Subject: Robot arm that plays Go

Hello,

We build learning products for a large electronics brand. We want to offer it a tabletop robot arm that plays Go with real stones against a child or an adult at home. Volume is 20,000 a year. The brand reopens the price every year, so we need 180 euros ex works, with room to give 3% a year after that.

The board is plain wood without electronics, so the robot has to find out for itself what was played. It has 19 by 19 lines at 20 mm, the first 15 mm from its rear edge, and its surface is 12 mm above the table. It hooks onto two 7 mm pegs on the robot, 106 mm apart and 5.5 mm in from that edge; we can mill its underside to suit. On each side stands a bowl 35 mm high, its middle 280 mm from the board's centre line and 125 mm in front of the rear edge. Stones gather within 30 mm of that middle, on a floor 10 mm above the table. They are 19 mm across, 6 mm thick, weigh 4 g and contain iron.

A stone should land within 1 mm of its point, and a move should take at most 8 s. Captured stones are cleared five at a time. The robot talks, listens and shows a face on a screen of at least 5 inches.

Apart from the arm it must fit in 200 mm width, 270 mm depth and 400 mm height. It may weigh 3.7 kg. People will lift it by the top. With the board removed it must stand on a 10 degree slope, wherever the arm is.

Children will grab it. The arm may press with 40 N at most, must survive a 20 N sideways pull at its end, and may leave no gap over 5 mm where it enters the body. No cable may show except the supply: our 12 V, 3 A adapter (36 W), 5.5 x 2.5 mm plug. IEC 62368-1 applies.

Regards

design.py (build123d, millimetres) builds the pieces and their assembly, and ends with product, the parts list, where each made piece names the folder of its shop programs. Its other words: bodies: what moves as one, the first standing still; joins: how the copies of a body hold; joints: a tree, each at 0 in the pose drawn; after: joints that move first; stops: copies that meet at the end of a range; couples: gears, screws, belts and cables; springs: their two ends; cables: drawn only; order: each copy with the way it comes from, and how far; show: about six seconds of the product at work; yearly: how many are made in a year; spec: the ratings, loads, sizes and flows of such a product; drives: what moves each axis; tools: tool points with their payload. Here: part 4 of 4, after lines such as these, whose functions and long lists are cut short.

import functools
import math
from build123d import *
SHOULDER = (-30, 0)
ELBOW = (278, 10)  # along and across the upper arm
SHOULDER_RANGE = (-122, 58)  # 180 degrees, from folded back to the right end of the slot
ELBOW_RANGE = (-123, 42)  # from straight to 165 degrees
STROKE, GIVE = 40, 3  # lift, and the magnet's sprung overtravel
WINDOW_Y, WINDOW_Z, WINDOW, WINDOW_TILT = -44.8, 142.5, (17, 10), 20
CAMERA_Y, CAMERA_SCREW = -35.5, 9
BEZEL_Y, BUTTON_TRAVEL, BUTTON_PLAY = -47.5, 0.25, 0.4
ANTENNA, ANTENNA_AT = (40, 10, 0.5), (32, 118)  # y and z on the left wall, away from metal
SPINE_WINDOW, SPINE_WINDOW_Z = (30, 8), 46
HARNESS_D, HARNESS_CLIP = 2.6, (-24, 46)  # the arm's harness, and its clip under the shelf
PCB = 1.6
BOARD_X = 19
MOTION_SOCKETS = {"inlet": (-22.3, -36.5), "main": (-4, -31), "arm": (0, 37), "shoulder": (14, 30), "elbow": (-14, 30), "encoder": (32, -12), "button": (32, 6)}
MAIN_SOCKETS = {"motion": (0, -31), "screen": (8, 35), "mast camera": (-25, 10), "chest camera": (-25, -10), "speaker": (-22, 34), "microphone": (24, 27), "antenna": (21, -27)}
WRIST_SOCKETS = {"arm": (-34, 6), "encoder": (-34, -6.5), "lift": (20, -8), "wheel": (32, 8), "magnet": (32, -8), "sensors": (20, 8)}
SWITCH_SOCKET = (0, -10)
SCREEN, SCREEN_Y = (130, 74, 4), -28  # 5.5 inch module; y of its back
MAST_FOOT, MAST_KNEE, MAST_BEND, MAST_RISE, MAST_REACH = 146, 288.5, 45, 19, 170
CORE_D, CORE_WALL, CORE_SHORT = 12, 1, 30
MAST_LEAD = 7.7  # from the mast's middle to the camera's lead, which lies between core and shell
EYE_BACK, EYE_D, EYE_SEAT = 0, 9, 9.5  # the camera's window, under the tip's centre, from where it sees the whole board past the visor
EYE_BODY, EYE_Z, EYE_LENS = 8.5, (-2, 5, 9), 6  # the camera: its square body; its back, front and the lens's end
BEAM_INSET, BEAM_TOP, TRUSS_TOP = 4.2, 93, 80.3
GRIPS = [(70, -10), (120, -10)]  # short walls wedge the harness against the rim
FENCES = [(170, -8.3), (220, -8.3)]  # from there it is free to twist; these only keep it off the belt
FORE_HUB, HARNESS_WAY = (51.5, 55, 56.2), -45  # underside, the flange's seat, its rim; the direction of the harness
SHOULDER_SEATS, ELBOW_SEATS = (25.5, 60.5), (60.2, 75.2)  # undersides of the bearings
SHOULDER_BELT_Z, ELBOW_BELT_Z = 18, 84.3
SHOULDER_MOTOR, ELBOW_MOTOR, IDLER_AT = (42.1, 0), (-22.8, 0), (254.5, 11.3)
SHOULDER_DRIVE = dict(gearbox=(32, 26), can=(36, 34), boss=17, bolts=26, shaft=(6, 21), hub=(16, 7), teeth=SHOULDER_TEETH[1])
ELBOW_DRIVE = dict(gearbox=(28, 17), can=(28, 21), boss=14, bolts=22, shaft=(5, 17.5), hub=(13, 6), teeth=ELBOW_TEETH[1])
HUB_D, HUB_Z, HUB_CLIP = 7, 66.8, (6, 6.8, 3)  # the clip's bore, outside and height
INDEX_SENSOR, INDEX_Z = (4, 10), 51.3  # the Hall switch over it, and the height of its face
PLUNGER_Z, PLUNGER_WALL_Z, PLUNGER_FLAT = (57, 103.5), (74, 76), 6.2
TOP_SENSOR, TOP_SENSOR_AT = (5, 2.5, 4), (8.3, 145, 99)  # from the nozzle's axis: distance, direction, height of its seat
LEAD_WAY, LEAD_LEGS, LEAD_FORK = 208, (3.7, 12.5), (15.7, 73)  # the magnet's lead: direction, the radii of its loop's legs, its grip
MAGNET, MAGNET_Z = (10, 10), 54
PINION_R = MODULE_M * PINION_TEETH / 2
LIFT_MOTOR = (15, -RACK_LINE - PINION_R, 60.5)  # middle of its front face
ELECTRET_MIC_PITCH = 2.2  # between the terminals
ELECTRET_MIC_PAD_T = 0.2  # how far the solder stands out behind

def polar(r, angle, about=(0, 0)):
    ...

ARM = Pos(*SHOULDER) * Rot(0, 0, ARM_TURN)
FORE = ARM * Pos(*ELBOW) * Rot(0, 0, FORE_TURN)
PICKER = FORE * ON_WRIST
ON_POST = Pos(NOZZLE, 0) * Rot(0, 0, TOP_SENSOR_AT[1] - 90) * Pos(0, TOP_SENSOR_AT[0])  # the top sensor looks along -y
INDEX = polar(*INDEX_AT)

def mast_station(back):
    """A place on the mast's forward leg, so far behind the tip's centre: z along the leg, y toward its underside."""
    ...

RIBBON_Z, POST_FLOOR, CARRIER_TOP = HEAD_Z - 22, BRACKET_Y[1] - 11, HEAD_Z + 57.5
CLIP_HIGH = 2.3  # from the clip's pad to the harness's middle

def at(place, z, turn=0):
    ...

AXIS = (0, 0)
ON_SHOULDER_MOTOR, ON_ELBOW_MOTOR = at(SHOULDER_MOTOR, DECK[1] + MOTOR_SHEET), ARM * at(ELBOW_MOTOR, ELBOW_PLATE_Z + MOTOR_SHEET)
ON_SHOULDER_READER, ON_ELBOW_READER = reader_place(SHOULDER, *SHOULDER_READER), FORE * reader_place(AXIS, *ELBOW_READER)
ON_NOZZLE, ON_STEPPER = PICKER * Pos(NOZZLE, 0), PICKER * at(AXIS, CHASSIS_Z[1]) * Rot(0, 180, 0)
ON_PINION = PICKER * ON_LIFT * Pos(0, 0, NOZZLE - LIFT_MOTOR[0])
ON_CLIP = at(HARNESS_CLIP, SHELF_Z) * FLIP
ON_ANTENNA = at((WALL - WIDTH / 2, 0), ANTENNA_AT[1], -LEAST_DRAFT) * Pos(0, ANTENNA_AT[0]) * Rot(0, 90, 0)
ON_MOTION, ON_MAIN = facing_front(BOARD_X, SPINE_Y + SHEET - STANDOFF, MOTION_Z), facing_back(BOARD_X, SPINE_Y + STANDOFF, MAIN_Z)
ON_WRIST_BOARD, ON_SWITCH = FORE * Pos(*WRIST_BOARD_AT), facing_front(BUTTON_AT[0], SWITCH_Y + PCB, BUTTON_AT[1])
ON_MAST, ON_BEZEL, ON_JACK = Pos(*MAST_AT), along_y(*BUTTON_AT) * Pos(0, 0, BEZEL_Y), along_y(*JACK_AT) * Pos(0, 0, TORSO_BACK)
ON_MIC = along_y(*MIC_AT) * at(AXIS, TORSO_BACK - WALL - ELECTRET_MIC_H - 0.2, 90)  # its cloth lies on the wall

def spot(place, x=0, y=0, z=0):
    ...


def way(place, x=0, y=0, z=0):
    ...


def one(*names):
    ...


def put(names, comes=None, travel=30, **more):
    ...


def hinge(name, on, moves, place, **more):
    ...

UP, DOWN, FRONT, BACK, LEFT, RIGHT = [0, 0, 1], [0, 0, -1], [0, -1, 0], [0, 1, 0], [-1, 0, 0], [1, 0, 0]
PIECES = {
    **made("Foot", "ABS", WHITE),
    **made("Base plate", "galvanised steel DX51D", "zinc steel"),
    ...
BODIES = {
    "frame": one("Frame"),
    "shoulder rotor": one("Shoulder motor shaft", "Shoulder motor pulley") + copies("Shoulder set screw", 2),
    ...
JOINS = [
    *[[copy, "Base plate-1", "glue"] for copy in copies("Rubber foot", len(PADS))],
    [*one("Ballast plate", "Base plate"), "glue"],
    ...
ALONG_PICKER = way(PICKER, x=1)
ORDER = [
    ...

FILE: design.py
    put("@mast", UP, 130), put("Mast screw-1", BACK, 40), put("Mast set screw-1", BACK, 20), put("Go stone-1", DOWN),
]


def on(body, place, *points):
    """Points of a cable on one body: x, y, z, and after them its direction where that is fixed."""
    return [(body, Vector(spot(place, *p[:3])), way(place, *p[3:]) if p[3:] else None) for p in points]


def fixed(*points):
    return on("frame", Pos(), *points)


def plug(body, board_place, socket, high=6, leaving=1):
    return on(body, board_place, (*socket, PCB + high, 0, 0, leaving))


def side_plug(socket):
    return on("forearm", ON_WRIST_BOARD, (socket[0] - 3, socket[1], PCB + 2, 1, 0, 0))


def cable(d, colour, *runs):
    points = [point for run in runs for point in run]
    steps = [(b[1] - a[1]).normalized() for a, b in zip(points, points[1:])]
    even = [(a + b).normalized() for a, b in zip(steps[:1] + steps, steps + steps[-1:])]
    return {"d": d, "finish": f"{colour} rubber", "through": [[body, list(p), given or [round(v, 4) for v in mean]] for (body, p, given), mean in zip(points, even)]}


def pair(d, apart, *runs):
    """A red and a black lead side by side; apart leads from one to the other."""
    return [cable(d, colour, *[[(body, p + Vector(apart) * side, given) for body, p, given in run] for run in runs]) for colour, side in (("red", 0.5), ("black", -0.5))]


def from_motion(socket):
    return plug("frame", ON_MOTION, MOTION_SOCKETS[socket])


def from_main(socket):
    return plug("frame", ON_MAIN, MAIN_SOCKETS[socket])


def from_wrist(socket):
    return plug("forearm", ON_WRIST_BOARD, WRIST_SOCKETS[socket], 4.3)


def motor_top(drive):
    return drive["gearbox"][1] + drive["can"][1] + 2


ON_HARNESS_WAY, KNEE = FORE * Rot(0, 0, HARNESS_WAY), MAST_BEND * math.tan(math.radians(45 - MAST_RISE / 2))
ON_LEAD, LOOP_R = ON_NOZZLE * Rot(0, 0, LEAD_WAY), (LEAD_LEGS[1] - LEAD_LEGS[0]) / 2
LOOP_Z = PLUNGER_Z[1] - 1.5 - LOOP_R
# Rails, and the cables that carry them:
#   12 V 3 A    adapter > power socket > inlet cable > motion board: 3 A fuse, a transistor against reversed poles, a suppressor that clamps at 29 V,
#               under the limit of every part behind it. All peaks together take 0.7 + 0.4 + 0.5 + 1.2 = 2.8 A.
#   power button > LTC2954 on the motion board, which switches the 5 V converter, and so everything else. A press opens the cut-off without
#               the controller; a long press switches off, even if computer and controller hang.
#   12 V drives switched by the cut-off transistor, which the controller also opens on excess current, position error or a wrong supply voltage
#               shoulder motor (97:1 in all, 0.7 A peak) and elbow motor (81:1, 0.4 A peak): a DRV8313 each; one cable each for three phases and the Hall sensors
#               0.75 A fuse > harness with RS-485 > wrist board (0.5 A): four DRV8870 drive lift motor (0.2 A), magnet (0.1 A) and wheel motor (2 x 0.06 A)
#   5 V 2.5 A   TPS5430 on the motion board (1.2 A at 12 V) > link cable > main board: screen ribbon, both cameras, amplifier > loudspeaker
#   3.3 V 2 A   an AP63203 each on main and wrist board: computer module and microphone; controller, elbow reader, lift encoder, top and index sensor
#   3.3 V 0.3 A AMS1117 on the motion board: controller, Hall sensors, shoulder reader and the button's lamps
#   There are no brakes, fans or emergency stop. No two sockets on the motion board or on the wrist board take the same plug.
CABLES = [
    *[cable(1.6, colour, on("frame", ON_JACK, (0, tag, -18.5, 0, 0, -1)),  # with a loop of slack, as all leads to shells that come off
            fixed(*[(x, y, z - tag) for x, y, z in ((-48, 64, 53), (-64, 56, 52), (-71, 34, 52), (-61, 22, 52), (-51, 33, 53), (-44, 46, 54), (-26, 45, 54))], (-11 + side, 38.5 - side, 53 - tag)),
            plug("frame", ON_MOTION, (MOTION_SOCKETS["inlet"][0] + side, MOTION_SOCKETS["inlet"][1]), leaving=-1)) for colour, tag, side in (("red", 0, -1.25), ("black", -4, 1.25))],
    cable(3, "black", from_motion("shoulder"), fixed((38, 22, 120)), on("frame", ON_SHOULDER_MOTOR, (0, 0, motor_top(SHOULDER_DRIVE), 0, 0, -1))),
    cable(2.6, "black", from_motion("elbow"), fixed((-4, 38, 131), (-26, 34, 143), (-44, 20, 146)), on("upper arm", ARM, (-2, -3, 146, -1, 0, 0)), on("upper arm", ON_ELBOW_MOTOR, (0, 0, motor_top(ELBOW_DRIVE), 0, 0, -1))),
    cable(1.6, "grey", from_motion("encoder"), fixed((44, 33, 75), (20, 20, 64), (6, 4, 64)), on("frame", ON_SHOULDER_READER, (4, -5, 2.5, 0, 1, 0))),
    *pair(1, (0, 0, 2), from_motion("button"), fixed((55, 36, 97), (66, 16, 93), (66, -10, 84), (54, -21, 77)), on("frame", ON_SWITCH, (*SWITCH_SOCKET, -6, 0, 0, 1))),
    cable(2.4, "red", from_motion("main"), fixed((16, 42, 52, 0, 0, -1), (17, 50, SPINE_WINDOW_Z, 0, 1, 0), (BOARD_X, 76, SPINE_WINDOW_Z, 0, 1, 0), (BOARD_X, 84, 52, 0, 0, 1)),
          plug("frame", ON_MAIN, MAIN_SOCKETS["motion"], leaving=-1)),
    # The harness is four loose, fine-stranded cores of 1 mm. It comes down the shoulder's axis from above and goes through the elbow's shaft; at each joint 200 of it are free to twist.
    cable(HARNESS_D, "black", from_motion("arm"), fixed((13, 40, 134), (-2, 43, 145)), on("frame", ON_CLIP, (5, 0, CLIP_HIGH, -1, 0, 0), (-5, 0, CLIP_HIGH, -1, 0, 0)),
          fixed((-48, 41, 146), (-60, 24, 141), (-57, 6, 140), (-42, 0, 138, 1, 0, -0.2), (*SHOULDER, 124, 0, 0, -1)),
          on("upper arm", ARM, (0, 0, 104, 0, 0, -1), (12, -3, 92, 1, -0.3, 0), (40, -10.5, 89), *[(x, GRIPS[0][1] - 2.2, TRUSS_TOP + 1.4, 1, 0, 0) for x in (GRIPS[0][0] - 5, GRIPS[-1][0] + 5)],
             (FENCES[-1][0], -11.4, 83, 1, 0, 0), (248, -9.5, 90.5), (ELBOW[0] - 8, ELBOW[1] - 5, 94.3, 3, 2, 0), (ELBOW[0] + 0.5, ELBOW[1] + 0.4, 84, 0, 0, -1)),
          on("forearm", ON_HARNESS_WAY, (-3, 0, 63, 0, 0, -1), (7, 0, 53, 1, 0, 0), (17, 0, 53, 1, 0, 0)), on("forearm", FORE, (29, -26, 58), (42, -30, 70), (57, -34, 82.6, 1, 0, 0)), side_plug(WRIST_SOCKETS["arm"])),
    cable(1.6, "grey", on("forearm", ON_ELBOW_READER, (4, 5, 3, 0, 1, 0)), on("forearm", FORE, (20, -28, 62), (25, -43, 67), (38, -51, 76), (55, -46.5, 82.6, 1, 0, 0)), side_plug(WRIST_SOCKETS["encoder"])),
    *pair(1, way(FORE, y=1), from_wrist("lift"), on("forearm", FORE, (130, -51, 93, 1, 0, 0), (170, -55, 91)), on("forearm", PICKER, (-12.2, -9, 80, 0, 0, -1), (-12, -9, 66.5, 0, 0, -1))),
    *pair(1, way(FORE, y=1), from_wrist("wheel"), on("forearm", FORE, (141, -32, 91, 1, 0, 0), (170, -36, 91)), on("forearm", ON_STEPPER, (3, 0, -19.9, -1, 0, 0))),
    # The magnet's leads rise from their fork and bow over into the plunger's open top. The bow rolls down by half the stroke, so the plunger sinks away
    # from it, and the leads stay inside the plunger's bore where this is in the sleeve.
    *pair(0.6, Vector(way(ON_LEAD, y=1)) * 0.6, from_wrist("magnet"), on("forearm", FORE, (140, -48, 89, 1, 0, 0), (156, -47, 88), (174, -47, 92), (186, -57, 91)),
          on("forearm", PICKER, (-3, -11.5, 85), (2.6, -9.6, 79)),
          on("forearm", ON_LEAD, (LEAD_FORK[0], 0, LEAD_FORK[1], -1, 0, 0), (LEAD_LEGS[1], 0, LEAD_FORK[1] + 3.2, 0, 0, 1),
             (LEAD_LEGS[1], 0, LOOP_Z, 0, 0, 1), (LEAD_LEGS[0] + LOOP_R, 0, LOOP_Z + LOOP_R, -1, 0, 0), (LEAD_LEGS[0], 0, LOOP_Z, 0, 0, -1)),
          on("plunger", ON_LEAD, (LEAD_LEGS[0], 0, PLUNGER_WALL_Z[1], 0, 0, -1)), on("nozzle", ON_LEAD, (LEAD_LEGS[0], 0, MAGNET_Z + MAGNET[1], 0, 0, -1))),
    cable(1.2, "grey", plug("forearm", ON_WRIST_BOARD, (WRIST_SOCKETS["sensors"][0] + 2, WRIST_SOCKETS["sensors"][1]), 4.3), on("forearm", FORE, (131, -29, 92, 1, 0, 0), (165, -30, 88)),
          on("forearm", PICKER, (*INDEX, 80, 0, 0, -1), (*INDEX, INDEX_Z + INDEX_SENSOR[1], 0, 0, -1))),
    cable(1.2, "grey", plug("forearm", ON_WRIST_BOARD, (WRIST_SOCKETS["sensors"][0] - 2, WRIST_SOCKETS["sensors"][1]), 4.3), on("forearm", FORE, (128, -27, 94, 1, 0, 0), (168, -27, 92)),
          on("forearm", PICKER, (-4, 15, 92)), on("forearm", PICKER * ON_POST, (0, 7, 97, 0, 0, 1), (0, TOP_SENSOR[1], TOP_SENSOR_AT[2] + 3, 0, -1, 0))),
    cable(1.2, "black", on("frame", ON_MAIN, (*MAIN_SOCKETS["antenna"], PCB + 2, 1, 0, 0)),  # the antenna's coaxial lead
          fixed((-13, 74, 64.5), (-19.8, 76, 73, 0, 0, 1), (-19.8, 76, 100, 0, 0, 1), (-30, 66, 108), (-42, 48, 107), (-56, 44, 107), (-62, 58, 107), (-72, 52, 110)),
          on("frame", ON_ANTENNA, (0, 0, ANTENNA[2] + 0.6, 0, -1, 0))),
    cable(0.4, "orange", on("frame", ON_MAIN, (MAIN_SOCKETS["screen"][0], MAIN_SOCKETS["screen"][1] + 3, PCB + 1, 0, 1, 0)),
          fixed((11, 70.5, 146), (4, 58, 157, 0, -1, 0), (0, 42, 154), (0, 29, 149, 0, -1, 0), (0, 10, 160), (0, 2, 182), (0, 10, 215), (0, 6, 245), (0, -8, 240), (0, -10, 216), (0, -20, RIBBON_Z, 0, -1, 0), (0, SCREEN_Y, RIBBON_Z, 0, -1, 0))),
    *pair(1, (1.2, 0, 0), from_main("speaker"), fixed((34, 81, 134), (20, 69, 152), (9, 56, 157), (8, 41, 153.5), (8, 29, 148, 0, -1, 0), (7, 13, 158), (7, 9, 178), (6, 17, 199), (2, 36, 212), (0, 58.8, 213.2, 0, 1, 0))),
    *[cable(0.8, colour, plug("frame", ON_MAIN, (MAIN_SOCKETS["microphone"][0] + side, MAIN_SOCKETS["microphone"][1])),  # each from its own pin to its own pad
            fixed(*[(x, y, z - side * ELECTRET_MIC_PITCH / 2) for x, y, z in ((-13, 81, 119), (-30, 74, 114), (-52, 56, 112), (-64, 62, 118), (-54, 74, 122))]),
            on("frame", ON_MIC, (side * ELECTRET_MIC_PITCH / 2, 0, -ELECTRET_MIC_PAD_T, 0, 0, 1))) for colour, side in (("red", -1), ("black", 1))],
    cable(2, "black", from_main("mast camera"),  # it leaves by the mast's open foot; its loop lets the mast be lifted out
          fixed((45, 85, 110, 0, 0, 1), (42, 88, 132, 0, 0, 1), (41, 95, 139, 0, 1, 0), (41, 102, 132, 0, 0, -1), (41, 102, 58, 0, 0, -1), (49, 97, 50, 1, -0.6, 0), (56, 93, 58, 0, 0, 1), (54, 99, 100)),
          on("frame", ON_MAST, (0, -MAST_LEAD, MAST_FOOT - 10, 0, 0, 1), (0, -MAST_LEAD, MAST_KNEE - KNEE, 0, 0, 1),
             (0, *polar(MAST_BEND - MAST_LEAD, 45 - MAST_RISE / 2, (-MAST_BEND, MAST_KNEE - KNEE)), 0, *polar(1, 135 - MAST_RISE / 2))),
          on("frame", ON_MAST * mast_station(0), (0, MAST_LEAD, KNEE - MAST_REACH, 0, 0, 1), (0, MAST_LEAD, -CORE_SHORT - 2, 0, 0, 1), (0, 0, -EYE_BACK - EYE_BODY / 2, 0, 0, 1))),
    cable(2, "black", from_main("chest camera"), fixed((55, 81, 90), (66, 66, 108), (62, 30, 124), (40, -10, 127), (14, -25, 126), (3, -33, 130), (0, CAMERA_Y + 1, WINDOW_Z - 5, 0, 0, 1))),
]

product = {
    "name": "Desktop Go robot",
    "yearly": 20000,
    "pieces": PIECES,
    "bodies": BODIES,
    "joins": JOINS,
    "joints": [
        hinge("shoulder", "frame", "upper arm", at(SHOULDER, SHOULDER_SEATS[1]), range=list(SHOULDER_RANGE)),
        hinge("elbow", "upper arm", "forearm", FORE * at(AXIS, ELBOW_SEATS[1]), range=list(ELBOW_RANGE)),
        {"name": "lift", "type": "slide", "on": "forearm", "moves": "plunger", "at": spot(ON_NOZZLE, z=LIFT_MOTOR[2]), "axis": DOWN, "range": [0, STROKE]},
        hinge("wheel", "forearm", "wheel", PICKER * at(AXIS, HUB_Z)),
        {"name": "give", "type": "slide", "on": "plunger", "moves": "nozzle", "at": spot(ON_NOZZLE, z=MAGNET_Z + MAGNET[1] / 2), "axis": UP, "range": [0, GIVE], "after": {"lift": STROKE}},
        hinge("shoulder rotor", "frame", "shoulder rotor", ON_SHOULDER_MOTOR),
        hinge("elbow rotor", "upper arm", "elbow rotor", ON_ELBOW_MOTOR),
        hinge("idler", "upper arm", "idler", ARM * at(IDLER_AT, ELBOW_BELT_Z)),
        hinge("lift rotor", "forearm", "lift rotor", ON_PINION, axis=ALONG_PICKER),
        # The switch's own spring returns the button. The play toward the bezel is the button's alone, not the plunger's
        {"name": "button", "type": "slide", "on": "frame", "moves": "button", "at": spot(ON_BEZEL, z=3.5), "axis": BACK, "range": [-BUTTON_PLAY, BUTTON_TRAVEL]},
    ],
    "stops": [
        {"joint": "lift", "at": 0, "between": one("Plunger", "Wrist cap")},
        {"joint": "lift", "at": STROKE, "between": one("Plunger", "Plunger pin")},
        {"joint": "give", "at": 0, "between": one("Magnet stem", "Plunger")},
        {"joint": "give", "at": GIVE, "between": one("Electromagnet", "Plunger")},
        {"joint": "button", "at": -BUTTON_PLAY, "between": one("Power button", "Button bezel")},
        {"joint": "button", "at": BUTTON_TRAVEL, "between": one("Tact switch plunger", "Tact switch")},
    ],
    "couples": [
        {"follows": "shoulder rotor", "drive": "shoulder", "between": one("Shoulder motor pulley", "Shoulder pulley"), "belt": "Shoulder belt-1"},
        {"follows": "elbow rotor", "drive": "elbow", "between": one("Elbow motor pulley", "Elbow pulley"), "belt": "Elbow belt-1"},
        {"follows": "idler", "drive": "elbow", "between": one("Idler outer ring", "Elbow pulley"), "belt": "Elbow belt-1", "crossed": True},  # it runs on the belt's back
        {"follows": "lift rotor", "drive": "lift", "ratio": -math.degrees(1 / PINION_R), "between": one("Pinion", "Plunger")},
    ],
    "springs": [{"copy": "Nozzle spring-1", "from": ["plunger", spot(ON_NOZZLE, z=PLUNGER_WALL_Z[0])], "to": ["nozzle", spot(ON_NOZZLE, z=MAGNET_Z + MAGNET[1])]}],
    "drives": [
        {"joint": "shoulder", "by": one("Shoulder motor", "Shoulder motor shaft"), "rated": 0.6, "peak": 1.5, "speed": 90},
        {"joint": "elbow", "by": one("Elbow motor", "Elbow motor shaft"), "rated": 0.25, "peak": 0.7, "speed": 120},
        {"joint": "lift", "by": one("Lift motor", "Lift motor shaft"), "rated": 3, "peak": 5, "speed": 80},
        {"joint": "wheel", "by": one("Wheel motor", "Wheel motor shaft"), "rated": 0.05, "peak": 0.05, "speed": 200},
    ],
    "tools": [{"on": "Electromagnet-1", "at": spot(ON_NOZZLE, z=MAGNET_Z), "payload_kg": 0.02}],
    "cables": CABLES,
    "order": ORDER,
    # A held stone passes over the stored ones, and the guard's cone centres it each time the plunger rises.
    "show": [
        {"move": {"shoulder": -65, "elbow": -22}, "seconds": 0.9},  # over the left bowl
        {"move": {"lift": STROKE}, "seconds": 0.6},
        {"move": {"lift": 0}, "seconds": 0.6},
        {"move": {"shoulder": 18, "elbow": -57, "wheel": 60}, "seconds": 1.1},  # over the board, with the stone over a pocket
        {"move": {"wheel": 0}, "seconds": 0.4},
        {"move": {"lift": STROKE}, "seconds": 0.6},
        {"move": {"lift": 0}, "seconds": 0.6},
        {"move": {"shoulder": 0, "elbow": 0}, "seconds": 0.8},
    ],
    "spec": {"grams": 3460, "size": [None, None, 355.3], "volts": 12, "watts": 36},
}
